We want a corded, tracked pool cleaning robot for our online shop, about 40,000 a year, sold complete with filters and power supply. Buyers have family pools up to 12 x 6 m and 3 m deep. They want floor, walls and waterline done inside two hours, leaves and fine dust alike. Most of our returns come from courier damage, worn parts and blockages. So it must survive parcel handling, and an owner with an ordinary screwdriver should be able to change what wears and clear a jam. Emptying should be clean and quick at the pool's edge, and people want to carry on while a dirty filter dries.

Keep the robot within 480 x 470 x 330 mm and 8.5 kg dry, without its cable. It picks up 1 kg of wet debris. It gets lifted out full of water, so the carrying point must take 150 N, and the water should run out fast. The water is chlorinated or salty, up to 32 C, with full sun on deck. People will haul it in by the cable, and that pull mustn't reach the connections. The supply stands 3.5 m from the water, beside the middle of a long side. Mains is 100 to 240 V through a standard C17 cord set; the robot gets 30 V and 180 W at most. Whatever holds electrics under water is IP68, the supply IP54. Children's fingers must not get at anything that spins fast.

We have our own moulding hall, press shop and machine shop. Regular suppliers do castings, extrusions, sheet work, rubber, springs, coatings, printed prototypes and circuit boards, and the catalogue houses deliver motors, seals, connectors and fasteners.

# The design

**1. What the pool asks for**

A 12 x 6 m pool, 3 m deep all round, has 72 m2 of floor and 108 m2 of wall. With 260 mm brushes at 0.206 m/s, one pass takes 180 / (0.26 x 0.206) = 3,360 s, or 56 minutes. The rest of the two hours is for turns and overlap.

On a wall I estimate 6 N of weight in water. If 1 kg of debris adds its full 10 N, the tracks must hold 16 N. At a friction of 0.5 that needs 32 N of press against the wall. Each litre lifted out at the waterline adds 20 N to that.

The supply's 3.5 m, the 8.5 m diagonal to a far corner and 3 m of depth make 15 m. The cable is 18 m.

**2. One pump cleans, presses and steers**

Water enters a 150 x 25 mm slot in the belly, passes the basket and its filter, and leaves upward through an impeller. The upward jet pushes the robot on to floor or wall.

For steering I weigh a motor for each track against a jet that can be turned. A second drive motor adds about 590 g, and its 100 mm length takes the place of the circuit board. A hood over the impeller needs only a 77 g gearmotor. It turns 90 degrees either way and sends the jet out of a side grille. The price is less exact turning, which a gyroscope on the board corrects.

**3. One gearmotor for two tracks and two brushes**

- The gearmotor gives 1.5 N m at 135 rpm. Its 12-tooth pinion drives 56 teeth inside the right front wheel: 7.0 N m at 29 rpm. At the track's 67.9 mm pitch radius that is 103 N, less friction and the brushes' share, against the 16 N needed.
- A second 12-tooth pinion in the same ring turns the front brush at 135 rpm. Its fin tips move at 0.57 m/s, nearly three times the travel speed, so they scrub.
- The right track turns the rear wheel, and the rear roller carries the drive to the left track. A separate cross shaft would need its own bearings and room. At stall, with everything going left, the tube carries 7 N m: 7,000 / (2 x pi x 19² x 2) = 1.5 MPa in 40 x 2 mm PVC pipe. The key slots at its ends are the weak point: 7,000 / 18.6 = 376 N on 1.2 x 7.4 mm is 42 MPa, which must be tested. PVC yields near 50, less when warm, so a second key must first share the load.
- At rated torque the pinion's teeth push with 1.5 / 0.012 = 125 N. A bushing in the box's snout ends 2 mm from the teeth and keeps most of that off the gearbox bearing.

The tracks are endless TPU loops with 94 teeth, moulded 1 % short so that they tension themselves. There is no tensioner to lose or adjust, and an owner can stretch on a new track once the side panel's two screws are out and the panel is off.

**4. Keeping water out and heat moving**

All motors and the board share one box of glass-filled PP. Sixteen screws pull its cover on to a 3 mm O-ring in a 2.3 mm deep groove, a squeeze of 23 %. At 3 m, water presses the 95 x 262 mm cover with 0.03 x 24,890 = 750 N, toward its seal. Three shafts leave through twin-lip seals.

The pump motor takes 24 x 4 = 96 W and delivers 0.27 x 293 = 79 W, so 17 W becomes heat. A plastic cover would hold that in. The motor therefore sits with its face on a painted aluminium mount, which passes through the cover and stands with eight fins in the intake water. The gearmotor adds 24 x 1.4 - 1.5 x 14.1 = 12 W inside plastic; the box's temperature in 32 C water must be worked out.

**5. Power through a long cable**

Two 1.5 mm2 cores, 18 m out and back, have 0.0175 x 36 / 1.5 = 0.42 ohm. The motors' running 133 W draws 4.75 A and loses 2 V, so a 30 V supply still feeds 24 V motors. The supply delivers about 143 W in all.

A ridged clamp on the cable sits in a fork of the shell, so a pull ends there. A slack loop runs on to the plug.

**6. Emptying and unblocking**

A bag behind a belly door would mean turning over a wet robot. Instead the lid opens upward and a basket lifts out by its handle. A silicone flap closes the basket's inlet when the pump stops. Mesh panels catch leaves, and pleated panels for fine dust clip into the same windows. A second basket comes in the box, so cleaning continues while the first dries. So does a second set of pleated panels.

Two screws free the impeller cover and four the manifold. Manifold, duct floor and diverter then lift out and lay the impeller bare. Each brush mat is buttoned round its tube by six studs and changes in place.

Flaps at the rear and on both sides let the water out when the robot is lifted.

**7. Skin and carrying**

Shell, lid, handle and side panels are ASA, for the sun. The shaded chassis is ABS. The handle screws to the shell, and four screws join shell and chassis. Their holes are 5.5 mm for 4.2 mm screws, because the two large mouldings shrink unalike. Even with all 150 N on one screw, its 8 mm head presses 26.5 mm2 at 5.7 MPa.

**8. How it is made**

- Injection moulding suits nearly every plastic piece at 40,000 a year. It asks for draft, walls mostly of 2 to 3 mm, and gates on hidden faces.
- Acetal goes to the pinions, the diverter, most bushings and the springy latch; HDPE to the drive pinion's bushing; glass-filled PP to wheels, adapters and box; glass-filled PA6 to impeller and cable clamp; TPE to mats, skirt and strain relief.
- The pump mount is die-cast, then faced and bored in one chucking.
- Roller tubes are sawn pipe with milled keyholes. The ballast is sawn and drilled bar.
- Sheet flaps and filter mesh are die-cut.
- Motors, seals, O-rings, connectors, supply module, pleated packs and screws are bought.

**9. Order of assembly**

1. Fit skirt, flaps, springs and ballast to the chassis.
2. Fit the board and gearmotor in the box, and the pump and diverter motors under its cover. Plug in the leads, which have loops for this, and close the box.
3. Add impeller and diverter pinion, lower the unit into the chassis and fit the drive pinion.
4. Fit both rollers, the rear wheels and the mats.
5. Screw on the shell with its handle and grilles.
6. Lead the cable through the impeller cover's hole, plug it in and seat its clamp. Add diverter, duct floor, manifold and impeller cover, and snap in the strain relief.
7. Fit front wheels and tracks, screw on the side panels, then fit basket and lid.

**10. Check against the brief**

| Target | Verdict |
|---|---|
| 480 x 470 x 330 mm | Met: 427 x 421 x 295 over the soft fins |
| 8.5 kg dry | About 7.5 kg expected; to be weighed |
| Pool in two hours | To be tested: one pass takes 56 minutes on paper, without turns and overlap |
| Walls and waterline | Not shown: jet and suction must give the 32 N, more at the waterline. By jet alone, through nine 58 x 5.6 mm slots, that takes 53 W of the pump's 79 W before losses; to be worked out, then tested |
| Leaves and fine dust | Two kinds of panel; to be tested |
| 1 kg of wet debris | To be tested on the basket's snapped floor |
| Cable reach | Met: 18 m for 15 m |
| 30 V, 180 W | 143 W in steady running. A drive peak with the pump at full would ask for about 185 W, so the controller holds the pump to 3.5 A while the gearmotor takes over 2 A. At the peak that makes (2.9 + 3.5 + 0.15) x 24 = 157 W, and 171 W with the cable's loss. It takes about an eighth off the jet for that moment; to be tested, on a wall too |
| 100 to 240 V, C17 cord set | Met: the supply module takes that range, behind a C18 inlet |
| Clean, quick emptying | Lid, basket and inlet flap serve it; to be tested with wet debris |
| Work while a filter dries | Met: a second basket has its own mesh panels, and there are two sets of pleated panels. With only one set, fine dust would wait while it dries. The price is four more panels and a fuller carton |
| IP68 and IP54 | To be tested |
| 150 N at the handle | To be tested, at the handle's feet and in the threads of the shell's screws |
| Pull on the cable | Ends in the shell; grip to be tested |
| Fast draining, warm pool water, sun | To be tested; the supply's PC-ABS case needs a UV-stable grade |
| Chlorinated or salty water | Open: the pump mount's machined bore needs a corrosion coating, and the basket springs 316 steel, not 304 |
| Owner's repairs | Screws are cross-head and mats unbutton by hand. Two of the screws hold each side panel from outside. Clips with square barbs behind the chassis wall would save a little assembly time, but wouldn't yield to a pull when a track must be changed. A change of track by an owner is to be tested |
| Fingers | Lid slots are 5.6 mm at most; vanes and guard ribs stand before the impeller. With the lid open the vanes leave 12 - 1.6 = 10.4 mm between them and about 12 mm at the chute's sides, enough for a small finger, so they must stand closer or a lid switch must stop the pump. With the basket out a child can reach those ribs. Eighteen would leave gaps of 2 x pi x 38.5 / 18 - 2.6 = 10.8 mm, which let a small finger through. The 36 ribs leave 2 x pi x 38.5 / 36 - 2.6 = 4.1 mm at their feet and under 5 mm at their slimmer tops. They make the way between them over a fifth narrower than 18 would, so the 32 N of press on a wall must be tested with them fitted. All openings to be tried with a test finger |
| Parcel handling | Carton and cushions aren't in the model yet; to be designed, then tested with the robot inside |

Some weak spots stay open. The brushes cover 260 mm of a 421 mm width, which leaves 80 mm beside a corner. The rear brush turns at only 58 rpm and scrubs little. If the right track fails, the left one stops too. The buyer must be asked whether these three will do. A hard pull on the cable may lift the front edge of the impeller cover by about 1.3 mm, an estimate still to be tested; if it does, its hooks must be stiffened. With shell and grilles both at their limits, a grille's duct stub can touch the manifold by 0.1 mm, so it must be shortened.

design.py (build123d, millimetres) builds the pieces and their assembly, and ends with product, the parts list, where each made piece names the folder of its shop programs. Its other words: bodies: what moves as one, the first standing still; joins: how the copies of a body hold; joints: a tree, each at 0 in the pose drawn; after: joints that move first; holds_by: the pair that keeps a setting, or hand, or load; stops: copies that meet at the end of a range; couples: gears, screws, belts and cables; rolls: how it runs on the floor; cables: drawn only; order: each copy with the way it comes from, and how far; show: about six seconds of the product at work; comes_out: pulls right out; along: threaded on before the wire is fixed; beside: lies by the product; in_place: wound, tied or threaded where it sits; limbs: a latch, tab or flap that bends as part of its piece; yearly: how many are made in a year; spec: the ratings, loads, sizes and flows of such a product; drives: what moves each axis; tools: tool points with their payload. Part 1 of 4:

FILE: design.py
"""Corded, tracked pool cleaning robot with its filter basket, pleated panels and power supply.

x forward from the front axle, y to the robot's left, z up. Pieces that turn about y are built about their own z,
which counts outward from the robot's middle plane.
"""
from functools import cache
from math import acos, asin, atan2, cos, degrees, hypot, pi, radians, sin, tan

from build123d import *


# ---------------------------------------------------------------- sizes
WALL, SHELL_WALL, DRAFT, GAP = 2.4, 3, 0.7, 0.4
SCREWS = {2.9: (2.3, 3.3, 6.4), 3.5: (2.8, 3.9, 7.6), 4.2: (3.3, 4.6, 8.6)}  # thread-forming screws: pilot, clearance hole, boss

# Tracks and wheels
TRACK_PITCH, TRACK_TEETH, FRONT_TEETH, REAR_TEETH = 10.16, 94, 42, 21  # the pitch of the fitted track, in the middle of its band, where it bends
TRACK_STRETCH = 0.01  # the loop is moulded this much shorter than its way round the wheels, and pulls with 35 N in each run
BELT, TREAD, TRACK_IN, TRACK_OUT = 3.5, 3, 170, 208
COG, GUIDE_LUG, LUG_IN, LUG_OUT = 4, 7, 191, 196  # inner teeth, and their longer outer ends
FRONT_R, REAR_R = (teeth * TRACK_PITCH / (2 * pi) - BELT / 2 for teeth in (FRONT_TEETH, REAR_TEETH))
WHEELBASE = 314
FRONT_AXLE, REAR_AXLE = (0, FRONT_R + BELT + TREAD), (-WHEELBASE, REAR_R + BELT + TREAD)
RAKE = degrees(atan2(FRONT_R - REAR_R, WHEELBASE))  # the line of the axles rises by this, the upper run by twice this
AXLE_SPAN = hypot(WHEELBASE, FRONT_R - REAR_R)
TRACK_SHORT = TRACK_STRETCH * TRACK_TEETH * TRACK_PITCH / 4  # it is drawn as moulded, so each end lies this far inside its wheel's rim
TRACK_ENDS = (-TRACK_SHORT, FRONT_AXLE[1]), (TRACK_SHORT - WHEELBASE, REAR_AXLE[1])
WHEEL_IN, WHEEL_WEB, WHEEL_FLANGE, WHEEL_OUT = 169.5, 189.5, 197, 200
STUB_D, BUSH_D, STUB_END, PLAY = 28, 34, 200.5, 0.3
PANEL_IN, PANEL_OUT = 204, 210.5
PANEL_PINS = [(-90, 32), (-90, -32), (-236, 18), (-236, -18)]  # along and across the line of the axles
PANEL_SCREWS = (-90, -236)  # on that line, midway between the pins
SOCKET_END = 190

# Gears
MODULE, RING_TEETH, PINION_TEETH, SHIFT, BACKLASH = 2, 56, 12, 0.3, 0.3
GEAR_CENTRES = MODULE * (RING_TEETH - PINION_TEETH) / 2
DRIVE_ANGLE, BRUSH_ANGLE = 148, -49.5
DRIVE_AXIS, BRUSH_AXIS = ((GEAR_CENTRES * cos(radians(a)), FRONT_AXLE[1] + GEAR_CENTRES * sin(radians(a))) for a in (DRIVE_ANGLE, BRUSH_ANGLE))
PINION_IN, PINION_SEAT, PINION_WEB, PINION_OUT, PINION_HUB = 158, 171, 174, 187.4, 15.4
SNOUT_BORE, SNOUT_END = 19.7, 167.6  # a bushing in the snout of the motor box carries the drive pinion's hub
BRUSH_STUB, BRUSH_FLAT, BRUSH_STUB_END = 12.6, 5.4, 181  # the brush pinion's seat lies under its teeth
SHAFT_D, SHAFT_FLAT = 10, 4  # two flats, each this far from the axis
SECTOR_MODULE, SECTOR_TEETH, SECTOR_PINION = 1.5, 64, 16

# Rollers
BRUSH_R, BRUSH_HALF, FIN_ROWS, FIN_TABS, FIN_STAGGER = 40.6, 130, 13, 11, 2  # the soft fins reach 1.4 to 1.9 mm past the treads, and bend as they scrub
SKIN, FIN_ROOT, FIN_TIP, FIN_PITCH = 2.5, 1.8, 0.9, 360 / (FIN_ROWS + 1)  # the seam takes the place of one row
SKIN_STUDS, SKIN_TONGUE, STUD_D = (-98, -72, -13, 13, 72, 98), (20, 5), 4  # tongues along the seam, each with a stud in the tube
TUBE_D, TUBE_WALL, KEY_W, KEY_DEPTH, KEY_HOLE = 40, 2, 6, 9, 6.8  # 40 mm PVC pipe
BRUSH_JOURNAL, REAR_JOURNAL, HEX_AF = 16, 24, 19
HOLDER_IN, HOLDER_OUT, HOLDER_BORE = 135, 157, 20.6
HOLDER_Y = (HOLDER_IN + HOLDER_OUT) / 2 - 1
HOLDER_SCREWS = [(-26, 16), (47.5, 70)]  # x, and height of the seat
HOLDER_KEY = -34  # a rib in a slot of the floor sets the brush pinion's mesh
NOTCH_IN, NOTCH_END, NOTCH_OUT, NOTCH_D, NOTCH_FLANGE = 161, 181.5, 183, 29.9, 2  # rear bearing

# Chassis
FLOOR, CHASSIS_HALF, CHEEK_R, HUMP_R = 16, 164.5, 64, 44
FLOOR_TOP, ARCH_TOP = FLOOR + WALL, 83
TUB_FOOT = [(51, 0, 200), (43, 88, 100), (17, 139, 40), (-15, CHASSIS_HALF), (-288, CHASSIS_HALF, 48)]  # half outline at the floor
TUB_TOP, TUB_REAR_LEAN, RIB_PITCH, RIB = 200, 16, 6, 0.9
NOSE_TOP = [(120, 0), (125, 40), (125, 88), (129, 100), (142, 120), (151, 138), (159, 145), (164, 152), (163, 170), (90, 170)]  # z, y: the front wall rises to the shell
SHELL_SCREWS = [(-70, 174), (-250, 173)]
SHELL_PLAY = 1.3  # the brim centres the shell; its bosses and screws have this room across for unlike shrinkage
INTAKE_X, INTAKE_LONG, INTAKE_WIDE, INTAKE_TOP = -192, 150, 25, 40
SKIRT_X, SKIRT_Y, SKIRT_HALF = 38, 105, 150
SKIRT_PLUGS = [(INTAKE_X + s * SKIRT_X, y) for s in (-1, 1) for y in (-140, -105, -63, -21, 21, 63, 105, 140)]
FLAP_PLUGS, FLAP_PLUG_ANGLE, FLAP_SEAT = (-84, -60, -12, 12, 60, 84), 46, 77
SPRING_POSTS = [(INTAKE_X + a * 51, b * 84) for a in (-1, 1) for b in (-1, 1)]
SPRING_D, SPRING_WIRE, SPRING_PRELOAD, BASKET_SINK = 15, 1.4, 3.6, 0.5  # 12 N each hold the basket's rim on the lid plate; ledges catch it this much lower
BALLAST_AT, BALLAST, BALLAST_SCREWS = (-78, 101, 30.5), (25, 105, 5), (-35, 35)  # it balances the gearmotor on the other side
SIDE_PLATE_X, SIDE_PLATE_Z, SIDE_PLATE_EAR, SIDE_PLATE_SEAT = -162, 50, 53, 176
SIDE_FLAP, FLAP_RIB, FLAP_STUDS = (64, 46), 16, (-24, 0, 24)

# Outer skin. Each row: height; x at the nose; (x, y) from the crease beside the nose round to the tail; x at the tail.
HULL = [
    (90, 60, (53, 72), (44, 112), (31, 147), (8, 170), (-28, 186), (-80, 197), (-135, 203), (-200, 204), (-262, 196), (-308, 160), (-332, 95), -340),
    (120, 52, (45, 86), (35, 120), (24, 147), (5, 168), (-29, 184), (-80, 195), (-135, 201), (-200, 202), (-262, 194), (-307, 158), (-331, 94), -338),
    (150, 42, (34, 97), (23, 126), (13, 148), (-3, 165), (-30, 180), (-80, 189), (-135, 194), (-200, 199), (-262, 191), (-306, 156), (-329, 93), -336),
    (180, 29, (18, 105), (8, 128), (-2, 145), (-18, 156), (-41, 162), (-82, 165), (-135, 171), (-200, 185), (-261, 185), (-304, 153), (-327, 92), -334),
    (210, 14, (-3, 108), (-11, 127), (-21, 141), (-36, 149), (-57, 154), (-90, 157), (-138, 160), (-200, 163), (-258, 165), (-299, 144), (-322, 88), -329),
    (240, -4, (-24, 103), (-33, 120), (-44, 132), (-58, 140), (-74, 145), (-100, 148), (-142, 149), (-200, 149), (-255, 147), (-295, 133), (-315, 84), -321),
    (270, -32, (-50, 88), (-58, 103), (-67, 115), (-77, 124), (-90, 130), (-112, 133), (-148, 133), (-200, 132), (-250, 128), (-287, 116), (-308, 78), -313),
    (300, -74, (-86, 64), (-92, 78), (-99, 90), (-107, 99), (-118, 105), (-134, 108), (-160, 109), (-200, 108), (-242, 104), (-275, 94), (-298, 66), -304),
]
CROWN_X, CROWN_Z, CROWN_R, CROWN_HALF, CROWN_DROP = -135, 293, 825, 130, (11, 10)  # top of the lid; it falls by a square and a fourth power across
HEM = [(75, 97), (32, 99, 18), (14, 134, 40), (-6, 153, 25), (-50, 149, 60), (-128, 134, 15), (-270, 177, 80), (-350, 188)]  # lower edge of the shell
LID_SIDE = [(-30, 320), (-30, 273), (-94, 272), (-118, 244, 80), (-139, 209, 1), (-240, 244, 200), (-292, 252, 60), (-350, 252), (-350, 320)]
LID_PLAN = [(-65, 0, 300), (-72, 78, 120), (-95, 128), (-95, 215), (-360, 215)]
COVER_PLAN = [(60, 97), (-47, 97, 12), (-74, 121, 12), (-135, 121)]
COVER_SEAM, COVER_BACK, COVER_SINK, DECK = 212, -114, 8, 251.5
COVER_HOOK, HOOK_LEAN, HOOK_LONG = (9.7, 30, COVER_SEAM - SHELL_WALL), 25, 6  # two hooks hold the cover's front edge down
COVER_SCREW, GATE_POST = (-101, 108), (-86, 105, 268.6)  # the shell is fed through a post under the cover
GRILLE = [(-112, 240, 5), (-65, 238, 7), (-56, 179, 7), (-119, 188, 12), (-132, 210, 5)]
LOUVRES, LOUVRE_PITCH, GRILLE_BACK = 4, 9, 134.8
FLANK = [(-30, 140), (-30, 160), (-21, 170), (-121, 185, 12), (-141, 212), (-146, 212), (-146, 140)]  # the first five corners are the seam between nose and flank
WINDOW = [(154, 88, 8), (109, 70, 12), (109, 24, 1), (129, 20, 5)]  # half outline of the dark insert: z, y
EYE_Z, EYE = 117, (26, 13)
INSERT_TABS = [(-55, 134), (55, 134)]
CABLE_ENTRY, CABLE_SEAT, CABLE_D = (-12, 76), 233, 9
CABLE_HOLE, RELIEF_BARB = 27, 0.8  # the cable's angled plug passes this hole in the cover
CLAMP_NECK, CLAMP_COLLAR, CLAMP_LONG, CLAMP_BITE, CLAMP_SCREW = 14, 28, 17, 0.5, (10, -9)
FORK_Z, FORK_HALF, FORK_BACK = COVER_SEAM - SHELL_WALL, 18, -13
HINGE, HINGE_Y, LID_OPEN = (-320, 256), 62, 100
PORT_FRONT, PORT_HALF, PORT_LOW = -222, 54, 260  # the trough at the back of the lid
LID_FLUTES, FLUTE_PITCH, FLUTE_X = 6, 12, (-106, -80)  # the grip for the thumb, behind the latch
PLATE_Z, PLATE_SCREWS = 241, [(-135, 119), (-259, 104)]  # inner lid plate
LATCH_HALF, LATCH_FRONT, LATCH_BAR, LATCH_TOP, LATCH_PLATE, LATCH_FLOOR = 48, -52, 13.5, 286, 279, 273.5
LATCH_HOOK_Y, LATCH_CATCH, LATCH_SCREW, LATCH_LEAF = 27.5, (-66, 263), (-80, 40.5), (7, 1.2)
LATCH_BARB, LATCH_LIFT, SCOOP_HALF, SCOOP_FLOOR = 1.2, 5, 18, 267.6  # two fingertips reach under the bar
LATCH_ROOT = LATCH_FRONT - LATCH_BAR - LATCH_LEAF[0] / 2
PLATE_X, DUCT_WALL_Y, DAM_X = (-271.6, -119), 62, -108  # the duct in the lid, and the rib that shuts the slit under its front edge
FLOAT_AT, FLOAT = (-192, 90), (96, 44, 25)

# Carrying handle, in its own leaning frame. Each station: outer (y, z), inner (y, z), back x, front x, droop of the back edge.
HANDLE_AT = Plane((-32, 0, 231), x_dir=(cos(radians(32)), 0, -sin(radians(32))), z_dir=(sin(radians(32)), 0, cos(radians(32))))
ARCH = [((0, 74), (0, 62), -15, 22, 10), ((32, 73), (32, 61), -15, 21, 10), ((64, 71), (61, 58), -16, 20, 9), ((93, 62), (84, 50), -19, 19, 7), ((114, 40), (97, 33), -26, 19, 3),
        ((126, 15), (103, 11), -33, 20, 0), ((135, -11), (107, -12), -37, 21, 0), ((142, -37), (111, -37), -39, 22, 0)]
HANDLE_FOOT, GRIP_SCREW = (-6, 117), (3, 50, 57)
HANDLE_VENT, VENT_D = (7, 0), 5  # lets the air out of the hollow handle

# Motor unit
BOX_X, BOX_Y, BOX_FLOOR, BOX_TOP, BOX_WALL, BOX_R, BOX_FLANGE = (-104, -9), (-146, 116), 68, 132, 3, 9, 4.5
BOX_LID_TOP = BOX_TOP + BOX_WALL
BOX_EAR, BOX_RIM = 7, 7  # how far the screws stand outside the wall, and the height of the cover's stiff rim
BOX_SCREWS = [(x, y) for x in (BOX_X[0] - BOX_EAR, BOX_X[1] + BOX_EAR) for y in range(-119, 90, 52)] + [(x, y) for y in (BOX_Y[0] - BOX_EAR, BOX_Y[1] + BOX_EAR) for x in (-94, -56.5, -19)]
BOX_FEET, BOX_FOOT_Z = [(-40, 138), (-114, -87), (-114, 57)], BOX_TOP - BOX_FLANGE
CORD, GROOVE, GROOVE_OUT = 3, (3.9, 2.3), 1  # O-ring cord, and its groove, whose middle lies this far outside the wall
PUMP_X, PUMP_CAN, PUMP_FLANGE, PUMP_PCD, PUMP_FACE, POT_FLOOR = -58, 63, 81, 73, 124, 27
PUMP_SHOULDER, PUMP_END = 168, 184
MOUNT_TOP, MOUNT_BOSS, MOUNT_FINS, MOUNT_FIN_TOP = PUMP_FACE + 3, 50, 8, 147  # the pump's mount leads the motors' heat through the cover into the water
GEARMOTOR_D, GEARMOTOR_LONG, GEARMOTOR_PCD, GEARMOTOR_FACE, GEARMOTOR_SEAT = 42, 100, 35, 142.2, 146.2
IMPELLER_D, IMPELLER_TOP, GUARD_RIBS = 73, 187, 36
DIVERTER_R, DIVERTER_Z, GEAR_FACE, DUCT_Z, DUCT_TOP, DOME_Z, DOME_TOP = 40, 158, 6, 196, 229, 232, 256
STEER_AXIS = (PUMP_X, SECTOR_MODULE * (SECTOR_TEETH + SECTOR_PINION) / 2)
STEER_EARS, STEER_SHOULDER, STEER_END, STEER_STOP = 19, 147.5, 162, 100
POSTS, SPIGOT = [(-28, 47), (-96, 52)], (5.6, 3.4)
SPIGOT_HOLE, POST_PLAY = SPIGOT[0] + 0.1, 0.9  # a hole that locates, and the room across the others for unlike shrinkage
DUCT_X, DUCT_END, DUCT_WALL, FLAP_Y = (-106, -67), 94, 2.2, 90.5  # the side ducts end inside the shell's mouth, so that the manifold lifts out; stubs on the grilles carry them on
DUCT = [(-36, 20), (-50, 64), (DUCT_X[1], 86), (DUCT_X[1], DUCT_END), (DUCT_X[0], DUCT_END), (DUCT_X[0], 85), (-91, 61), (-82, 20)]  # left side duct in plan
MOUTH_FRONT, CHUTE_HALF, CHUTE_BACK, CHUTE_SILL, CHUTE_TOP = 14, 43, -116, 246, 262  # the diverter's mouth and the chute open a quarter of the way round
VANE_PITCH, VANE_FOOT = 12, 238
SOCKET_AT, SOCKET_FLAT, PLUG_ARM, SEAL_Z = (-31, 86), 7, (26, 22), 136
SACHET_AT, SACHET = (-81, -100), (28, 50, 8)
BOARD_AT, BOARD, BOARD_HOLE = (-57, 76, 79), (80, 68), (35, 29)
BOARD_PLUGS = {"supply": (26, 10), "drive": (-23, -22), "pump": (24, -20), "diverter": (-30, 8)}

# Basket: x along it, y across it
BASKET, BASKET_HIGH, BASKET_SHOULDER, BASKET_FOOT, COLLAR = (256, 138), 214, 196, 8, (228, 122)
BASKET_Z, SPRING_FITTED = PLATE_Z - BASKET_HIGH, PLATE_Z - BASKET_HIGH + BASKET_FOOT - WALL - FLOOR_TOP
PANEL_WIDE, PANEL_HIGH, PANEL_Z = (208, 94), 172, 17
BAIL_Z, BAIL_LONG, BAIL_W, BAIL_THICK, BAIL_PIN, BAIL_JOURNAL, BAIL_BAR = 204, 123, 13, 4.6, 6, 7.4, 6.5
BASKET_DRAFT, LATCH_TAB, OVERTRAVEL = 0.55, (30, 48), 0.4  # each square barb passes its ledge by this much
CHIMNEY, CHIMNEY_TOP = (INTAKE_LONG + 10.6, INTAKE_WIDE + 10.6), 46
INLET_FLAP, FLAP_BAR_Z = 2, CHIMNEY_TOP + 1.7
PLEAT_DEEP, PLEAT_GRID, PLEAT_PITCH, PLEAT_BARB = 16, 3, 6, 1.4
PLEAT_SEAT = PLEAT_BARB + WALL + OVERTRAVEL

# Power supply: x across its face, y up its face, z out of its face
SUPPLY, SUPPLY_R, SUPPLY_FRONT, SUPPLY_BACK, SUPPLY_LEAN = (232, 204), 26, 12, 60, 18
SUPPLY_SLOT, SUPPLY_SLOT_Y, BUTTON_Y, BUTTON_D, OUTLET = (150, 28), 176, 56, 40, (92, -22)
SUPPLY_SEAM, TONGUE, CASE_CORD = 145, (1.3, WALL - 0.02, 2.8), 2  # the tongue of the back squeezes a sponge cord in the groove of the front
MODULE_Y, MODULE_Z, MODULE_HOLE = 72, -39, (80, 28)
APPLIANCE = [(-12, -8), (12, -8), (12, 3), (7, 8), (-7, 8), (-12, 3)]  # IEC 60320 C17 and C18
SUPPLY_SCREWS = [(x * s, y) for x, y in ((98, 32), (101, 134), (94, 182)) for s in (-1, 1)]

# What stands beside the robot
KIT = Location((0, 0, 0), 46)
SPARE_AT, STACK_Y, SMALL_STACK, LARGE_STACK = (-503, 7), -164, -390, (-333, -325)
SUPPLY_AT = Location((173, 178, 0), 74) * Rot(90 - SUPPLY_LEAN, 0, 0)
COIL_AT, COIL_R, COIL_TURNS = (510, 165), 160, 18
LOOSE_PLUG, WALL_PLUG = (480, 60, 17), (395, -90, 18.5)

SIDE = Plane.XZ  # sketches on the robot's right side: x, z, and the distance from the middle plane
SUB, KEEP = Mode.SUBTRACT, Mode.INTERSECT


# ---------------------------------------------------------------- drafted features
def outline(corners, z=0):
    """A closed wire through corners (x, y) or (x, y, radius)."""
    spots = [Vector(c[0], c[1], z) for c in corners]
    bends = []
    for k, (corner, p) in enumerate(zip(corners, spots)):
        a, b = (spots[k - 1] - p).normalized(), (spots[(k + 1) % len(spots)] - p).normalized()
        r, half = (corner[2] if len(corner) > 2 else 0), acos(max(-1, min(1, a.dot(b)))) / 2
        bends.append([p + a * (r / tan(half)), p + (a + b).normalized() * (r / sin(half) - r), p + b * (r / tan(half))] if r else [p])
    edges = []
    for bend, after in zip(bends, bends[1:] + bends[:1]):
        edges += [Edge.make_three_point_arc(*bend)] if len(bend) == 3 else []
        edges.append(Edge.make_line(bend[-1], after[0]))
    return Wire(edges)


def grown(corners, by):
    """The corners of an outline moved outward; the radii follow."""
    spots = [Vector(c[0], c[1]) for c in corners]
    way = 1 if sum(p.cross(q).Z for p, q in zip(spots, spots[1:] + spots[:1])) > 0 else -1
    moved = []
    for k, (corner, p) in enumerate(zip(corners, spots)):
        a, b = (p - spots[k - 1]).normalized(), (spots[(k + 1) % len(spots)] - p).normalized()
        q = p + Vector(a.Y + b.Y, -a.X - b.X) * (way * by / (1 + a.dot(b)))
        r = corner[2] if len(corner) > 2 else 0
        moved.append((q.X, q.Y, r and max(r + (by if a.cross(b).Z * way > 0 else -by), 0.3)))
    return moved


def both_sides(half):
    """A whole outline from its half at y >= 0."""
    return [*half, *((c[0], -c[1], *c[2:]) for c in half[::-1] if c[1])]


def oblong(x0, x1, y0, y1, r=0):
    return [(x0, y0, r), (x1, y0, r), (x1, y1, r), (x0, y1, r)]


def centred(wide, deep, r=0, x=0, y=0):
    return oblong(x - wide / 2, x + wide / 2, y - deep / 2, y + deep / 2, r)


def prism(corners, z0, z1, draft=DRAFT, on=Plane.XY):
    """The outline at z0, drawn to z1 and narrowing by the draft (negative: widening)."""
    if not draft:
        return on * Solid.extrude(Face(outline(corners, z0)), (0, 0, z1 - z0))
    return on * Solid.make_loft([outline(corners, z0), outline(grown(corners, -abs(z1 - z0) * tan(radians(draft))), z1)], ruled=True)


def block(x0, x1, y0, y1, z0, z1):
    return prism(oblong(x0, x1, y0, y1), z0, z1, 0)


def across(corners, half=230):
    """A side outline (x, z) drawn right across the robot."""
    return prism(corners, -half, half, 0, SIDE)


def turned(profile, x=0, y=0, on=Plane.XY):
    """A profile of (radius, z) revolved about the axis through x, y."""
    return on * (Pos(x, y) * Solid.revolve(Face(Wire.make_polygon([(r, 0, z) for r, z in profile])), 360, Axis.Z))


def peg(d, z0, z1, x=0, y=0, draft=DRAFT, on=Plane.XY, lead=0):
    """A round boss or core pin, d across at z0, with a lead-in chamfer at z1."""
    r, way = d / 2 - abs(z1 - z0) * tan(radians(draft)), 1 if z1 > z0 else -1
    tip = [(r, z1 - way * lead), (r - lead, z1)] if lead else [(r, z1)]
    return turned([(0, z0), (d / 2, z0), *tip, (0, z1)], x, y, on)


def pilot(size, z0, z1, x=0, y=0, on=Plane.XY):
    """The cored hole of a thread-forming screw, its mouth at z0."""
    r, way = SCREWS[size][0] / 2, 1 if z1 > z0 else -1
    return turned([(0, z0 - way * 0.1), (r + 0.5, z0 - way * 0.1), (r, z0 + way * 0.4), (r - 0.0095 * abs(z1 - z0), z1), (0, z1)], x, y, on)


def clearance(size, z0, z1, x=0, y=0, on=Plane.XY):
    return peg(SCREWS[size][1], z0, z1, x, y, 0, on)


def boss(size, tip, root, x=0, y=0, on=Plane.XY):
    return peg(SCREWS[size][2], tip, root, x, y, -DRAFT, on)


def paired(*solids):
    """Features of one side, and their mirror images."""
    return [s for solid in solids for s in (solid, solid.mirror(Plane.XZ))]


def polar(r, angle, z=0):
    return Vector(r * cos(radians(angle)), r * sin(radians(angle)), z)


def gear_outline(module, teeth, z, shift=0, thin=0, tip=None, root=None):
    """Involute teeth of 20 degrees, one of them on +x; thin is taken off each tooth's thickness."""
    pitch = module * teeth / 2
    base, tip, root = pitch * cos(radians(20)), tip or pitch + module * (1 + shift), root or pitch - module * (1.25 - shift)
    involute = lambda r: tan(acos(min(base / r, 1))) - acos(min(base / r, 1))
    half = lambda r: degrees((module * (pi / 2 + 2 * shift * tan(radians(20))) - thin) / (2 * pitch) + involute(pitch) - involute(r))
    low = max(base, root)
    edges = []
    for k in range(teeth):
        a, step = 360 * k / teeth, 360 / teeth
        rise, fall = ([polar(r, a + s * half(r), z) for r in (low, 0.55 * low + 0.45 * tip, tip)] for s in (-1, 1))
        feet = [polar(root, b, z) for b in (a - half(low), a + half(low), a + step - half(low))]
        edges += [Edge.make_line(feet[0], rise[0])] if low > root else []
        edges += [Edge.make_three_point_arc(*rise), Edge.make_line(rise[2], fall[2]), Edge.make_three_point_arc(*fall[::-1])]
        edges += [Edge.make_line(fall[0], feet[1])] if low > root else []
        edges.append(Edge.make_line(feet[1], feet[2]))
    return Wire(edges)


# ---------------------------------------------------------------- the outer skin
def eased(values, steps):
    """Values at finer, even steps, on a curve that never overshoots the given ones."""
    rates = [b - a for a, b in zip(values, values[1:])]
    slopes = [rates[0], *(2 * p * q / (p + q) if p * q > 0 else 0 for p, q in zip(rates, rates[1:])), rates[-1]]
    return [(1 + 2 * t) * (1 - t) ** 2 * a + t * (1 - t) ** 2 * p + t * t * (3 - 2 * t) * b + t * t * (t - 1) * q
            for a, b, p, q in zip(values, values[1:], slopes, slopes[1:]) for t in (k / steps for k in range(steps))] + [values[-1]]


@cache
def hull(inset=0):
    """The body's flanks as one solid, moved inward by inset."""
    rows = [[(x, y, z) for x, y in ((nose, 0), *side, (tail, 0))] for z, nose, *side, tail in HULL]
    columns = [[Vector(*p) for p in zip(*(eased(axis, 2) for axis in zip(*column)))] for column in zip(*rows)]
    rings, sections = list(zip(*columns)), []
    flip = lambda p: Vector(p.X, -p.Y, p.Z)
    run = [0]
    middle = rings[len(rings) // 2][1:]
    for a, b in zip(middle, middle[1:]):
        run.append(run[-1] + (b - a).length)
    run += [2 * run[-1] - s for s in run[-2::-1]]
    for i, ring in enumerate(rings):
        below, above, ends = rings[max(i - 1, 0)], rings[min(i + 1, len(rings) - 1)], [flip(ring[1]), *ring, flip(ring[-2])]
        spots = []
        for k, p in enumerate(ring):
            a, b = p - ends[k], ends[k + 2] - p
            along = (a.normalized() * b.length + b.normalized() * a.length).normalized()
            out, rise = Vector(along.Y, -along.X), above[k] - below[k]
            spots.append(p - out * (inset * hypot(1, rise.dot(out) / rise.Z)))
        nose = Edge.make_spline([flip(spots[1]), spots[0], spots[1]], parameters=[0, 1, 2])
        sections.append(Wire([nose, Edge.make_spline(spots[1:] + [flip(p) for p in spots[-2:0:-1]], parameters=run)]))
    return Solid.make_loft(sections)


def crown_z(x, y):
    s = (y / CROWN_HALF) ** 2
    return CROWN_Z - (x - CROWN_X) ** 2 / (2 * CROWN_R) - CROWN_DROP[0] * s - CROWN_DROP[1] * s * s


@cache
def crown(sink=0):
    """All that lies under the lid's top surface, lowered by sink."""
    wide, (x0, x1) = 220, (-370, 100)
    square, fourth = CROWN_DROP[0] * (wide / CROWN_HALF) ** 2, CROWN_DROP[1] * (wide / CROWN_HALF) ** 4
    drops = [square + fourth, -fourth, fourth - square / 3, -fourth, square + fourth]
    ridge = [(x0, crown_z(x0, 0)), ((x0 + x1) / 2, CROWN_Z - (x0 - CROWN_X) * (x1 - CROWN_X) / (2 * CROWN_R)), (x1, crown_z(x1, 0))]
    top = Face.make_bezier_surface([[(x, wide * (k / 2 - 1), z - drop - sink) for k, drop in enumerate(drops)] for x, z in ridge])
    return Solid.extrude(top, (0, 0, -330))


@cache
def skin(inset=0, sink=0):
    return hull(inset) & crown(sink)


def under_hem(rise=0):
    return across(grown([*HEM, (HEM[-1][0], -40), (HEM[0][0], -40)], rise))


def lid_zone(grow=0):
    return across(grown(LID_SIDE, grow)) & prism(grown(both_sides(LID_PLAN), grow), 190, 330, 0)


def cover_zone(grow=0):
    return prism(grown(both_sides(COVER_PLAN), grow), COVER_SEAM - grow, 330, -DRAFT)


def window_zone(grow=0):
    return prism(grown([(y, z, r) for z, y, r in both_sides(WINDOW)], grow), 10, 70, 0, Plane.YZ)


def eye_zone(grow=0):
    return prism(grown(centred(*EYE, 5, 0, EYE_Z), grow), 38, 70, 0, Plane.YZ)


def grille_hole():
    return prism(grown(GRILLE, -2.2), 172, 134, DRAFT, SIDE)


# ---------------------------------------------------------------- shell, cover, lid and handle
def handle_seat(grow=0):
    """The pocket under the left foot of the handle."""
    at = HANDLE_AT.from_local_coords(HANDLE_FOOT)
    return prism(grown(oblong(at.X - 6, at.X + 11, at.Y - 5.8, at.Y + 5.8, 5), grow), 215, 275, -DRAFT) & prism(centred(200, 400), -grow, 100, 0, HANDLE_AT)


def handle_hole():
    """An upright slot for the slanting screw."""
    at = HANDLE_AT.from_local_coords((*HANDLE_FOOT, -SHELL_WALL / 2 - 0.1))
    return prism(centred(5.6, 4.6, 2, at.X, at.Y), at.Z - 4, at.Z + 4, 0)


def shell_opening():
    """The mouth for the basket and the manifold."""
    x, y = COVER_SCREW
    return prism(both_sides([(40, 90), (-52, 90, 8), (-68, y - 8, 8), (x - 13, y - 8, 4), (x - 13, 133, 4), (-272, 133, 14)]), COVER_SEAM + 7, 300, -DRAFT)


def cable_notch():
    """Room for the cover's cable entry; it runs on backward, the way the cover is drawn out from under the handle."""
    x, y = CABLE_ENTRY
    room = peg(46, COVER_SEAM + 0.5, 260, x, y, -DRAFT) + prism(oblong(x - 42, x, y, y + 30), COVER_SEAM + 22, 260, -DRAFT)
    return room & prism(centred(140, 2 * COVER_PLAN[0][1] - 0.4), COVER_SEAM, 260, -DRAFT)


def cable_fork():
    """The shelf under the cable entry, and its two ribs. The clamp's neck sits in its slot, so a pull on the cable ends in the shell."""
    x, y = CABLE_ENTRY
    shelf = prism(oblong(x + FORK_BACK, 30, y - FORK_HALF, y + FORK_HALF), COVER_SEAM, FORK_Z, 0) - prism(oblong(x - 30, x + CLAMP_NECK / 2 + 0.2, y - CLAMP_NECK / 2 - 0.2, y + CLAMP_NECK / 2 + 0.2, 1), 200, 220, 0)
    slope = across([(x + FORK_BACK, FORK_Z + 1), (x + FORK_BACK, FORK_Z - 2), (30, FORK_Z - 24), (30, FORK_Z + 1)])
    ribs = [prism(centred(90, 2.2, 0, x, y + s * (FORK_HALF - 1.3)), FORK_Z + 1, FORK_Z - 25) & slope for s in (-1, 1)]
    return [part & hull(1.5) for part in (shelf, *ribs)]


def hook_slots():
    """They let the cover's hooks through the lip."""
    x, y, z = COVER_HOOK
    return paired(prism(oblong(x - 12, x + GAP, y - 1.5, y + 1.5), z - 2, z + 12, -3))


def shell_boss_z(x):
    """Height of the seat that the shell's screw boss stands on."""
    (x0, z0, *_), (x1, z1, *_) = next((a, b) for a, b in zip(HEM, HEM[1:]) if b[0] <= x)
    return round(z0 + (z1 - z0) * (x - x0) / (x1 - x0)) + 3


def hinge_bore(side, d=3.95):
    return peg(d, side * (HINGE_Y - 15), side * (HINGE_Y + 15), *HINGE, 0, SIDE)


def insert_slots():
    return [prism(centred(10.4, 2.2, 0, y, z), 24, 70, 0, Plane.YZ) for y, z in INSERT_TABS]


@cache
def shell_room(wall=SHELL_WALL):
    """The hollow of the shell; its wall steps in under the lid and the cover."""
    with BuildPart() as room:
        add(skin(wall, COVER_SINK + wall))
        add([lid_zone(wall + 0.6), cover_zone(wall)], mode=SUB)
        add(hull(3 + wall) & block(-400, 100, -220, 220, 190, DECK - wall))
        add(paired(handle_seat(wall + 0.2)), mode=SUB)
    return room.part


def flank_seam():
    """The seam from the wheel arch up to the lid; nose and flanks are one moulding."""
    return prism(grown(FLANK, 0.55)[:5] + grown(FLANK, -0.55)[4::-1], 150, 200, 0, SIDE) - hull(0.7)


def make_shell():
    with BuildPart() as shell:
        add(skin(0, COVER_SINK))
        add([lid_zone(), cover_zone()], mode=SUB)
        add(hull(3) & block(-400, 100, -220, 220, 190, DECK))
        add(paired(handle_seat()), mode=SUB)
        add([window_zone() - hull(1.1), eye_zone() - hull(1.5)], mode=SUB)
        add(under_hem(), mode=SUB)
        add(shell_room(), mode=SUB)
        add([shell_opening(), cable_notch(), *hook_slots()], mode=SUB)
        add([*paired(grille_hole(), flank_seam()), eye_zone(-2.5), *insert_slots()], mode=SUB)
        add(cable_fork())
        add(peg(6, DECK - 1, GATE_POST[2], *GATE_POST[:2], 2))
        for (x, y), deep in zip(SHELL_SCREWS, (12.5, 22)):
            add(paired(boss(4.2, shell_boss_z(x), 230, x, y) & hull(1.1)))
            add(paired(pilot(4.2, shell_boss_z(x), shell_boss_z(x) + deep, x, y)), mode=SUB)
        add(paired(boss(3.5, DECK - 13, DECK - 1, *COVER_SCREW)))
        add(paired(pilot(3.5, DECK, DECK - 11.8, *COVER_SCREW), handle_hole()), mode=SUB)
        hx, hz = HINGE  # hinge lugs
        lug = across([(hx + 5, hz + 4.5, 4), (hx - 4.5, hz + 4.5, 4), (hx - 5.5, hz - 60), (hx + 5, hz - 60)]) - hull(1.5).cut(block(-400, 0, -200, 200, DECK - 1, 310))
        add(paired(*(prism(centred(30, 3.2, 0, hx, y), hz + 5, hz - 61, -0.55) & lug for y in (HINGE_Y - 7.4, HINGE_Y + 7.4))))
        add(paired(prism(oblong(hx, hx + 9, HINGE_Y - 7, HINGE_Y + 7), hz - 4.6, hz - 30, -DRAFT) - hull(1.5)))  # the open lid's heel bears on this
        add([hinge_bore(-1), hinge_bore(1)], mode=SUB)
    return shell.part


def latch_recess(grow=0):
    """The bed of the latch, and the scoop for the fingers in its middle."""
    bed = prism(grown(oblong(-150, LATCH_FRONT + 1.5, -LATCH_HALF - 1, LATCH_HALF + 1, 3), grow), LATCH_FLOOR - grow, 300, -2)
    return bed + prism(grown(oblong(LATCH_FRONT - LATCH_BAR + 2, 0, 3 - SCOOP_HALF, SCOOP_HALF - 3, 4), grow), SCOOP_FLOOR - grow, 300, -15)


def cover_wells(grow=0):
    """Where the cover dips: the screw wells and the scallop over the cable entry."""
    return [*paired(peg(9.5 + 2 * grow, DECK + WALL - grow, 300, *COVER_SCREW, -1)), peg(37 + 2 * grow, CABLE_SEAT - grow, 300, *CABLE_ENTRY, -3)]


def cover_holes():
    return [peg(CABLE_HOLE, CABLE_SEAT - 4, CABLE_SEAT + 1, *CABLE_ENTRY, 0),
            *paired(clearance(3.5, DECK - 1, DECK + 4, *COVER_SCREW), prism(oblong(LATCH_CATCH[0], LATCH_CATCH[0] + 6, LATCH_HOOK_Y - 5, LATCH_HOOK_Y + 5), LATCH_CATCH[1] - 0.1, LATCH_FLOOR + 1, -3))]


@cache
def cover_room(wall=WALL):
    with BuildPart() as room:
        add(skin(wall, COVER_SINK + wall))
        add(peg(34 - 2 * wall, CABLE_SEAT - wall, COVER_SEAM - 9, *CABLE_ENTRY, -2))
        add([latch_recess(wall), *cover_wells(wall)], mode=SUB)
    return room.part


def vent_ribs():
    """The teeth that close the slit under the lid's front edge."""
    (x0, _, _), (x1, y1, _), (x2, y2) = LID_PLAN[:3]
    ribs = []
    for k in range(12):
        y = 57 + 5.4 * k
        x = min(x0 + (x1 - x0) * y / y1, x1 + (x2 - x1) * (y - y1) / (y2 - y1)) - 2
        ribs.append(prism(oblong(x - 7, x + 1.5, y - 1.1, y + 1.1), crown_z(x, y) - COVER_SINK - 1.3, crown_z(x + 1.5, y + 1.1) - WALL - 0.7, 2))
    return ribs


def cover_hook():
    """A rib that passes the shell's lip; its toe lies behind the nose wall and bears the pull of latch and cable."""
    x, y, z = COVER_HOOK
    toe, top = x + HOOK_LONG * tan(radians(HOOK_LEAN)), COVER_SEAM + 2
    side = across([(x - 7, z - HOOK_LONG, 1), (toe, z - HOOK_LONG, 0.8), (x, z), (x, top), (x - 7.3, top + 12)])
    return side & prism(centred(30, 1.3, 0, x, y), z - HOOK_LONG - 1, CABLE_SEAT, -0.55)


def make_impeller_cover():
    with BuildPart() as cover:
        add(skin(0, COVER_SINK))
        add(peg(34, CABLE_SEAT, COVER_SEAM - 5, *CABLE_ENTRY, -2))
        add([latch_recess(), *cover_wells()], mode=SUB)
        add(cover_zone(-GAP), mode=KEEP)
        add(cover_room(), mode=SUB)
        add(paired(*vent_ribs(), prism(centred(3, 14, 0, LATCH_CATCH[0] - 1.3, LATCH_HOOK_Y), LATCH_CATCH[1], LATCH_FLOOR - 1, -DRAFT)))
        add(paired(prism(oblong(LATCH_FRONT - 4, LATCH_FRONT + 2, 39, 41.4), LATCH_FLOOR - 1, LATCH_PLATE - 2.5)))  # they bear the latch if it is leant on
        add(paired(cover_hook()))
        add(prism(centred(2, 10, 0, CABLE_ENTRY[0] - CLAMP_COLLAR / 2 - 1.6, CABLE_ENTRY[1]), COVER_SEAM + 0.6, CABLE_SEAT - 1, -DRAFT))  # keeps the cable clamp in its fork
        add([prism(chute_plan(3.4), 240, 300, 0), block(-160, COVER_BACK, -140, 140, 240, 300), *cover_holes()], mode=SUB)
    return cover.part


def lid_trough(grow=0):
    """The sunk outlet between the two ridges at the back of the lid."""
    floor = across(grown([(PORT_FRONT + 20, crown_z(PORT_FRONT, 0) + 6.5), (-306, PORT_LOW, 30), (-360, PORT_LOW), (-360, 330), (PORT_FRONT + 20, 330)], grow))
    return prism(grown(oblong(-370, PORT_FRONT + 15, -PORT_HALF + 5, PORT_HALF - 5, 8), grow), 250, 300, -12) & floor


def port_slots():
    return [prism(oblong(-296, -238, 10.6 * k - 2.8, 10.6 * k + 2.8, 2), 254, 295, -DRAFT) for k in range(-4, 5)]


@cache
def lid_room(wall=WALL):
    return skin(wall, wall * 1.05) - lid_trough(wall)


def lid_ribs():
    """The hood over the chute, the dam behind the front slit, and the ribs that brace the hinges and end the duct."""
    low, wall = CHUTE_TOP + 0.6, CHUTE_HALF + 0.2
    hood = prism(chute_plan(1.8), low, 300, -0.55) - prism(chute_plan(0.2, CHUTE_BACK - 9), low - 1, 300, 0.55)
    cover = (crown(COVER_SINK - 0.6) - latch_recess(-0.6)) & cover_zone(0.6)
    dam = (prism(centred(1.2, 122, 0, DAM_X, wall + 61.8), 250, 300, -0.55) & lid_zone(-GAP - 0.1)) - cover
    braces = [prism(oblong(HINGE[0], x, y, y + 2), HINGE[1] - 3.4, 300, -0.55) for x, y in ((PLATE_X[0] - 0.6, DUCT_WALL_Y), (HINGE[0] + 35, HINGE_Y - 4.9))]
    inside = skin(1.2, 1.3) - lid_trough(1.2)
    return [hood & inside, *paired(*(rib & inside for rib in (dam, *braces)))]


def knuckle_pockets():
    return paired(prism(centred(2.6, 3, 1, HINGE[0] + 5, HINGE_Y), HINGE[1] + 8, HINGE[1] - 1))


def make_lid():
    with BuildPart() as lid:
        add(skin())
        add(lid_trough(), mode=SUB)
        add(lid_zone(-GAP), mode=KEEP)
        add(lid_room(), mode=SUB)
        add(port_slots(), mode=SUB)
        for y in (FLUTE_PITCH * (k - (LID_FLUTES - 1) / 2) for k in range(LID_FLUTES)):
            add(prism(oblong(*FLUTE_X, y - 1, y + 1, 0.9), 280, 300, -2) - crown(0.6), mode=SUB)
        for x, y in PLATE_SCREWS:
            add(paired(boss(3.5, PLATE_Z + 16, 300, x, y) & crown(1.2)))
            add(paired(pilot(3.5, PLATE_Z + 16, crown_z(x, y + 2) - WALL, x, y)), mode=SUB)
        add(paired(boss(2.9, LATCH_PLATE + 2, 300, *LATCH_SCREW) & crown(1.2)))
        add(paired(pilot(2.9, LATCH_PLATE + 2, LATCH_PLATE + 9.1, *LATCH_SCREW)), mode=SUB)
        hx, hz = HINGE  # knuckles
        add(paired(*(block(hx - 9, hx + 7, y - 2.4, y + 2.4, hz - 9, hz + 6.5) for y in (HINGE_Y - 7.4, HINGE_Y + 7.4))), mode=SUB)
        heel = [(hx + p.X, hz + p.Y) for p in (polar(r, 270 - LID_OPEN) for r in (4, 8.5))]
        add(paired(prism([(hx + 7, hz - 3.6), (heel[0][0], hz - 3.6, 3.5), *heel, (hx - 7.5, hz + 7, 1.5), (hx + 9, hz + 7.4)], HINGE_Y - 5.2, HINGE_Y + 5.2, 0, SIDE)))
        add(lid_ribs())
        add([hinge_bore(-1, 4.3), hinge_bore(1, 4.3), *knuckle_pockets()], mode=SUB)
    return lid.part


@cache
def arch(inset=0, top=0, bottom=0):
    """The handle's arch; its flanks move in by inset, its outer and inner faces by top and bottom. top=None keeps only a strip on the inner face."""
    sections = []
    for side, stations in ((-1, ARCH[:0:-1]), (1, ARCH)):
        for (yo, zo), (yi, zi), back, front, droop in stations:
            deep = hypot(yo - yi, zo - zi)
            up = Vector(0, side * (yo - yi), zo - zi).normalized()
            high = bottom + 2.2 if top is None else deep - top
            lean, r = lambda h: inset + 0.14 * h, 0 if top is None else 4.5 - inset
            corners = [(front - lean(bottom), bottom, 0), (front - lean(high), high, r), (back + lean(high), high, r), (back + lean(bottom), bottom, 0)]
            corners = [(x, h - droop * (front - x) / (front - back), r) for x, h, r in corners]
            sections.append(Plane((0, side * yi, zi), x_dir=(1, 0, 0), z_dir=Vector(1, 0, 0).cross(up)) * outline(corners))
    return Solid.make_loft(sections)


def make_handle():
    with BuildPart() as handle:
        add(arch())
        add(arch(WALL, WALL, -2), mode=SUB)
        add(HANDLE_AT.to_local_coords(hull(-0.15)), mode=SUB)
        add(peg(VENT_D, ARCH[0][1][1], ARCH[0][0][1], *HANDLE_VENT), mode=SUB)
        x, y, z = GRIP_SCREW  # bosses
        add(paired(boss(4.2, 0, 60, *HANDLE_FOOT) & arch(1.2, 1.2, -3), boss(2.9, z, 90, x, y) & arch(1.2, 1.2, -6)))
        add(paired(pilot(4.2, 0, 40, *HANDLE_FOOT) & arch(1.2, WALL + 0.2, -3), pilot(2.9, z, z + 8.3, x, y)), mode=SUB)
    return handle.part


def make_grip():
    with BuildPart() as grip:
        add(arch(WALL + 0.3, None, 0))
        add(HANDLE_AT.to_local_coords(hull(-1.5)), mode=SUB)
        x, y, z = GRIP_SCREW
        add(paired(peg(11, z - 2, z + 2, x, y, 0) - arch(1.2, 1.2, 1.8)))
        add(paired(peg(7.2, z, z + 8, x, y, -DRAFT), peg(7, z - 2, z - 9, x, y, -DRAFT), clearance(2.9, z - 3, z + 1, x, y)), mode=SUB)
    return grip.part


def grille_barbs():
    """Barbs that catch behind the shell's wall, each with the slits that form it and free its tongue."""
    pairs, collar = [], grown(GRILLE, -2.55)
    for k in (1, 2):
        a, b = (SIDE.from_local_coords(c[:2]) for c in collar[k:k + 2])
        frame = Plane((a + b) / 2, x_dir=b - a, z_dir=SIDE.z_dir)
        zone = lambda x0, x1, y0, y1, draft=0: prism(oblong(x0, x1, y0, y1), 170, GRILLE_BACK + 3, draft, frame)
        slits = (zone(-4, 4, -0.2, 1.2) - hull(SHELL_WALL + 0.1)).fuse(*(zone(x - 0.9, x + 0.9, -2.8, 1.4, 0.55) for x in (-4.2, 4.2)))
        pairs.append(((zone(-4, 4, -1, 0.85) & hull(SHELL_WALL + 0.1)) - hull(SHELL_WALL + 3), slits))
    return pairs

def make_right_grille():
    (x0, z0, _), (x1, z1, _), (x2, z2, _) = GRILLE[:3]
    with BuildPart() as grille:
        add(prism(grown(GRILLE, -2.4), 172, GRILLE_BACK, DRAFT, SIDE) & hull(-0.8))
        add(prism(GRILLE, 134, 172, 0, SIDE) & hull(-1.6) - hull(-0.1))
        add(prism(grown(GRILLE, -4.2), 172, GRILLE_BACK + 1.8, DRAFT, SIDE), mode=SUB)
        stub = oblong(*DUCT_X, DUCT_Z + WALL - DUCT_WALL, DUCT_TOP + DUCT_WALL, 3)  # it reaches in to the manifold's side duct
        add(prism(stub, GRILLE_BACK + 1, DUCT_END + 0.5, 0.55, SIDE))
        add(prism(grown(stub, 0.3 - DUCT_WALL), DUCT_END, GRILLE_BACK + 2, 0.55, SIDE), mode=SUB)
        for k in range(1, LOUVRES + 1):  # chevrons that follow the upper and the front edge
            outer, inner = (grown([(3 * x0 - 2 * x1, 3 * z0 - 2 * z1), (x1, z1), (3 * x2 - 2 * x1, 3 * z2 - 2 * z1)], -1 - LOUVRE_PITCH * k - t) for t in (-0.8, 0.8))
            ends = [tuple(Vector(c[:2]) * 1.3 - Vector(line[1][:2]) * 0.3)[:2] for line in (outer, inner) for c in line]
            vane = ends[:3] + ends[:2:-1]
            add(prism(vane, 168, GRILLE_BACK, -0.55, SIDE) & prism(grown(GRILLE, -3.6), 172, 130, 0, SIDE) & hull(-0.4))
        add([barb for barb, _ in grille_barbs()])
        add([slit for _, slit in grille_barbs()], mode=SUB)
    return grille.part


def make_left_grille():
    with BuildPart() as grille:
        add(make_right_grille())
        mirror(about=Plane.XZ, mode=Mode.REPLACE)
    return grille.part


def insert_face(y, z, inset):
    """x of the skin at the nose."""
    return max(p.X for p, _ in hull(inset).find_intersection_points(Axis((100, y, z), (-1, 0, 0))))


def make_front_insert():
    with BuildPart() as insert:
        add(window_zone(-0.25) & hull(-0.6))
        add(hull(1.05), mode=SUB)
        for y, z in INSERT_TABS:  # they locate it while the adhesive sets
            x = insert_face(y, z, 0)
            add(prism(centred(10, 1.8, 0, y, z), x + 2, x - 6, DRAFT, Plane.YZ) & hull(0.3))
    return insert.part


def make_eye_window():
    with BuildPart() as eye:
        add(eye_zone(-0.25) & hull(0.1))
        add(hull(1.45), mode=SUB)
    return eye.part


# ---------------------------------------------------------------- tracks, wheels and rollers
def on_track(tooth, along=0, height=0):
    """A point (x, z) of the moulded track, along from one of its teeth and height outward from its inner face. The teeth are evenly spaced in the middle of the band."""
    run = WHEELBASE - 2 * TRACK_SHORT
    wrap, big, small = pi + 2 * atan2(FRONT_R - REAR_R, run), FRONT_R + BELT / 2, REAR_R + BELT / 2
    front, rear = big * wrap, small * (2 * pi - wrap)
    loop = front + rear + 2 * run
    s = (FRONT_TEETH / 4 * TRACK_PITCH + (tooth - FRONT_TEETH / 4) * loop / TRACK_TEETH + along) % loop
    if s < front + run:
        (x, z), r, angle, straight = TRACK_ENDS[0], FRONT_R, min(s, front) / big, max(s - front, 0)
    else:
        s -= front + run
        (x, z), r, angle, straight = TRACK_ENDS[1], REAR_R, wrap + min(s, rear) / small, max(s - rear, 0)
    return x + (r + height) * sin(angle) + straight * cos(angle), z - (r + height) * cos(angle) + straight * sin(angle)


def teardrop(front, rear, z, ends=TRACK_ENDS):
    """The outline round two circles."""
    a, b = (Vector(*end, z) for end in ends)
    line = degrees(atan2((a - b).Y, (a - b).X))
    spread = 90 + degrees(asin((front - rear) / (a - b).length))
    nose, tail = [a + polar(front, line + t) for t in (-spread, 0, spread)], [b + polar(rear, line + t) for t in (spread, 180, -spread)]
    return Wire([Edge.make_three_point_arc(*nose), Edge.make_line(nose[2], tail[0]), Edge.make_three_point_arc(*tail), Edge.make_line(tail[2], nose[0])])


def make_track(outer=1):
    """outer: 1 for the right track, whose long teeth lie toward +z."""
    at = lambda y: outer * (y - (TRACK_IN + TRACK_OUT) / 2)
    lugs = lambda step, shape, z: [Face(Wire.make_polygon([(*on_track(k, *corner), z) for corner in shape])) for k in range(0, TRACK_TEETH, step)]
    band = lambda low, high, z: Face(teardrop(FRONT_R + high, REAR_R + high, z), [teardrop(FRONT_R + low, REAR_R + low, z)])
    with BuildPart() as track:
        extrude(band(0, BELT, at(TRACK_IN)), TRACK_OUT - TRACK_IN, dir=(0, 0, outer))
        extrude(band(1, BELT + 1.5, at(TRACK_OUT - 2)), 2, dir=(0, 0, outer))
        extrude(lugs(2, [(-3.6, BELT - 0.6), (3.6, BELT - 0.6), (1.2, BELT + TREAD - 0.03), (-1.2, BELT + TREAD - 0.03)], at(TRACK_IN)), TRACK_OUT - TRACK_IN, dir=(0, 0, outer))
        extrude(lugs(1, [(-2.3, 0.6), (2.3, 0.6), (1.2, -COG), (-1.2, -COG)], at(TRACK_IN)), LUG_IN - TRACK_IN, dir=(0, 0, outer))
        extrude(lugs(1, [(-2.5, 0.6), (2.5, 0.6), (1, -GUIDE_LUG), (-1, -GUIDE_LUG)], at(LUG_IN)), LUG_OUT - LUG_IN, dir=(0, 0, outer))
    return track.part


def make_right_track():
    return make_track(1)


def make_left_track():
    return make_track(-1)


def sprocket(r, teeth):
    """The toothed rim that the track lies on; a gap lies on -y."""
    def rim(z, less):
        edges, low = [], r - COG - 0.5 - less
        for k in range(teeth):
            a, step, mouth, root = -90 + 360 * k / teeth, 360 / teeth, degrees((3.2 + less) / r), degrees((2.2 + less) / r)
            spots = [polar(r - less, a - mouth, z), polar(low, a - root, z), polar(low, a + root, z), polar(r - less, a + mouth, z)]
            edges += [Edge.make_line(p, q) for p, q in zip(spots, spots[1:])]
            edges.append(Edge.make_three_point_arc(spots[3], polar(r - less, a + step / 2, z), polar(r - less, a + step - mouth, z)))
        return Wire(edges)
    return Solid.make_loft([rim(WHEEL_IN, 0.22), rim(LUG_IN - 1, 0)], ruled=True)


def lug_groove(r):
    """The groove for the track's long teeth, and the flange that guides them."""
    low = r - GUIDE_LUG - 0.8
    return turned([(low - 2.4, LUG_IN - 3.4), (r - COG - 1.2, LUG_IN - 3.4), (r - COG - 1.2, LUG_IN - 1), (low, LUG_IN - 1), (low, WHEEL_FLANGE), (r - 0.3, WHEEL_FLANGE + 0.2), (r - 0.3, WHEEL_OUT - 0.6),
                   (r - 0.9, WHEEL_OUT), (low - 2.25, WHEEL_OUT)])


def ring_gaps(z, less):
    return gear_outline(MODULE, RING_TEETH, z, SHIFT, -BACKLASH / 2 + 2 * less, tip=MODULE * (RING_TEETH / 2 + 1.2 + SHIFT) - less, root=MODULE * (RING_TEETH / 2 - 0.5) - less)


def spoke_windows():
    corners = [(26, -7, 6), (52, -21, 3), (57, 0, 40), (52, 21, 3), (26, 7, 6)]
    return [prism([(0.93 * x, 0.93 * y, r) for x, y, r in corners], WHEEL_WEB - 1.2, WHEEL_OUT, -DRAFT).rotate(Axis.Z, 45 + 90 * k) for k in range(4)]


def make_front_wheel():
    bore = BUSH_D / 2 + PLAY / 2
    with BuildPart() as wheel:
        add(sprocket(FRONT_R, FRONT_TEETH))
        add(Solid.make_loft([ring_gaps(WHEEL_IN, 0), ring_gaps(WHEEL_WEB - 0.6, 0.2)], ruled=True), mode=SUB)  # ring gear
        add(peg(MODULE * (RING_TEETH + 2), WHEEL_IN, WHEEL_IN + 1.5, draft=65), mode=SUB)  # the ends of its teeth are chamfered, so that it finds both pinions
        add(lug_groove(FRONT_R) - peg(200, 150, WHEEL_WEB - 0.4, draft=0))
        add(peg(2 * FRONT_R - 18, WHEEL_WEB - 0.4, WHEEL_WEB + 1.8, draft=0))
        add(spoke_windows(), mode=SUB)
        for k in range(4):
            add(prism(oblong(bore + 1, FRONT_R - 9.5, -0.9, 0.9), WHEEL_WEB + 1, WHEEL_OUT - 3).rotate(Axis.Z, 90 * k))
        add(turned([(0, WHEEL_IN), (bore + 2.6, WHEEL_IN), (bore + 2.9, WHEEL_WEB), (bore + 2.6, WHEEL_OUT), (0, WHEEL_OUT)]))
        add(turned([(0, WHEEL_IN), (bore + 0.9, WHEEL_IN), (bore + 0.3, WHEEL_IN + 0.6), (bore, WHEEL_OUT), (0, WHEEL_OUT)]), mode=SUB)
    return wheel.part


def make_wheel_bushing():
    r, bore = BUSH_D / 2, STUB_D / 2 + 0.1
    with BuildPart() as bushing:
        add(turned([(bore + 0.9, CHASSIS_HALF), (r + 4, CHASSIS_HALF), (r + 4, CHASSIS_HALF + 2.2), (r + 2.6, CHASSIS_HALF + 2.2), (r + 2.5, WHEEL_IN - PLAY), (r + 0.3, WHEEL_IN - PLAY), (r, STUB_END - 0.6),
                    (r - 0.6, STUB_END), (bore - 0.4, STUB_END), (bore, CHASSIS_HALF + 3)]))
        for side in (-1, 1):  # lugs that key it to the stub
            add(prism(centred(2.6, 2.6, 0, side * (bore - 1.2)), STUB_END, STUB_END - 8))
    return bushing.part


def make_wheel_disc():
    with BuildPart() as disc:
        add(turned([(2.3, STUB_END - 4), (10.6, STUB_END - 4), (11.1, STUB_END - 3.5), (11.2, STUB_END), (22, STUB_END), (22, STUB_END + 1.6), (21.4, STUB_END + 2.2), (8.9, STUB_END + 2.2),
                    (8.8, STUB_END - 1.6), (2.3, STUB_END - 1.6)]))
        for side in (-1, 1):  # lugs that keep the wheel from turning the disc and its screw loose
            add(prism(centred(3.2, 2.4, 0, side * 11.7), STUB_END + 0.5, STUB_END - 3.3))
    return disc.part


def hexagon(flats):
    return [tuple(polar(flats / 2 / cos(pi / 6), 60 * k))[:2] for k in range(6)]


def make_rear_wheel():
    cup = REAR_R - COG - 3
    with BuildPart() as wheel:
        add(sprocket(REAR_R, REAR_TEETH))
        add(peg(2 * cup, WHEEL_IN, LUG_IN - 3.4), mode=SUB)
        add(peg(2 * (REAR_R - GUIDE_LUG - 3), LUG_IN - 4, LUG_IN, draft=0), mode=SUB)
        add(lug_groove(REAR_R))
        add(peg(2 * cup - 4, LUG_IN - 3.4, LUG_IN - 1, draft=0))
        add(turned([(0, NOTCH_OUT + 1), (13.5, NOTCH_OUT + 1), (13.6, LUG_IN - 2), (13.4, WHEEL_OUT - 1.5), (0, WHEEL_OUT - 1.5)]))
        add(prism(hexagon(HEX_AF + 0.45), NOTCH_OUT + 1, WHEEL_OUT - 4), mode=SUB)
        add(clearance(4.2, WHEEL_OUT - 5, WHEEL_OUT), mode=SUB)
    return wheel.part


def plug_vents():
    """They let the tube flood and drain, so that it holds no air."""
    return paired(prism(oblong(-1.5, 1.5, 14.8, 19.6), BRUSH_HALF - 3, BRUSH_HALF + 3, -DRAFT))


def roller_plug():
    """The end that is pushed into a roller tube, with its flange and the key whose head snaps into the tube's keyhole."""
    r, end, top = TUBE_D / 2 - TUBE_WALL - 0.15, BRUSH_HALF, TUBE_D / 2 - 0.8
    plug = turned([(0, end - 22), (r - 1, end - 22), (r - 0.25, end - 21), (r, end), (23, end), (23, end + 2.6), (0, end + 2.6)])
    key = prism(oblong(0.1 - KEY_W / 2, KEY_W / 2 - 0.1, end - KEY_DEPTH, end + 1), r - 1, top, 0, Plane.YZ)
    return plug + key + peg(KEY_HOLE - 0.15, r - 1, top, 0, end - KEY_DEPTH, 0, Plane.YZ) - [peg(2 * r - 5.2, end - 22, end), *plug_vents()]


def make_rear_adapter():
    r, tip = REAR_JOURNAL / 2, WHEEL_OUT - 4
    with BuildPart() as adapter:
        add(roller_plug())
        add(turned([(0, BRUSH_HALF + 1), (r + 2.3, BRUSH_HALF + 1), (r + 1.9, NOTCH_IN - 2.5), (r + 0.12, NOTCH_IN - 2.5), (r - 0.12, NOTCH_OUT + 0.4), (r - 0.6, NOTCH_OUT + 0.9), (0, NOTCH_OUT + 0.9)]))
        add(prism(hexagon(HEX_AF + 0.15), NOTCH_OUT, tip))
        add(turned([(0, BRUSH_HALF - 1), (r - 0.4, BRUSH_HALF - 1), (r - 0.8, NOTCH_IN - 5.2), (r - 2.5, NOTCH_IN - 3.5), (r - 2.8, NOTCH_OUT - 3.5), (0, NOTCH_OUT - 3.5)]), mode=SUB)
        add([peg(3.8, tip, NOTCH_OUT - 1, *tuple(polar(6.7, 60 * k))[:2]) for k in range(6)] + [pilot(4.2, tip, NOTCH_OUT - 1.5)], mode=SUB)
    return adapter.part


def bearing_seat():
    """The chassis's bore for a rear bushing, which opens outward, and the notch by which the bushing snaps into it."""
    inner, half = CHASSIS_HALF - 5.5, NOTCH_D / 2 - 0.85
    return peg(NOTCH_D, inner, NOTCH_OUT + 1, draft=-0.55), prism(oblong(-30, 0, -half, half), inner, NOTCH_OUT + 1, -0.55)
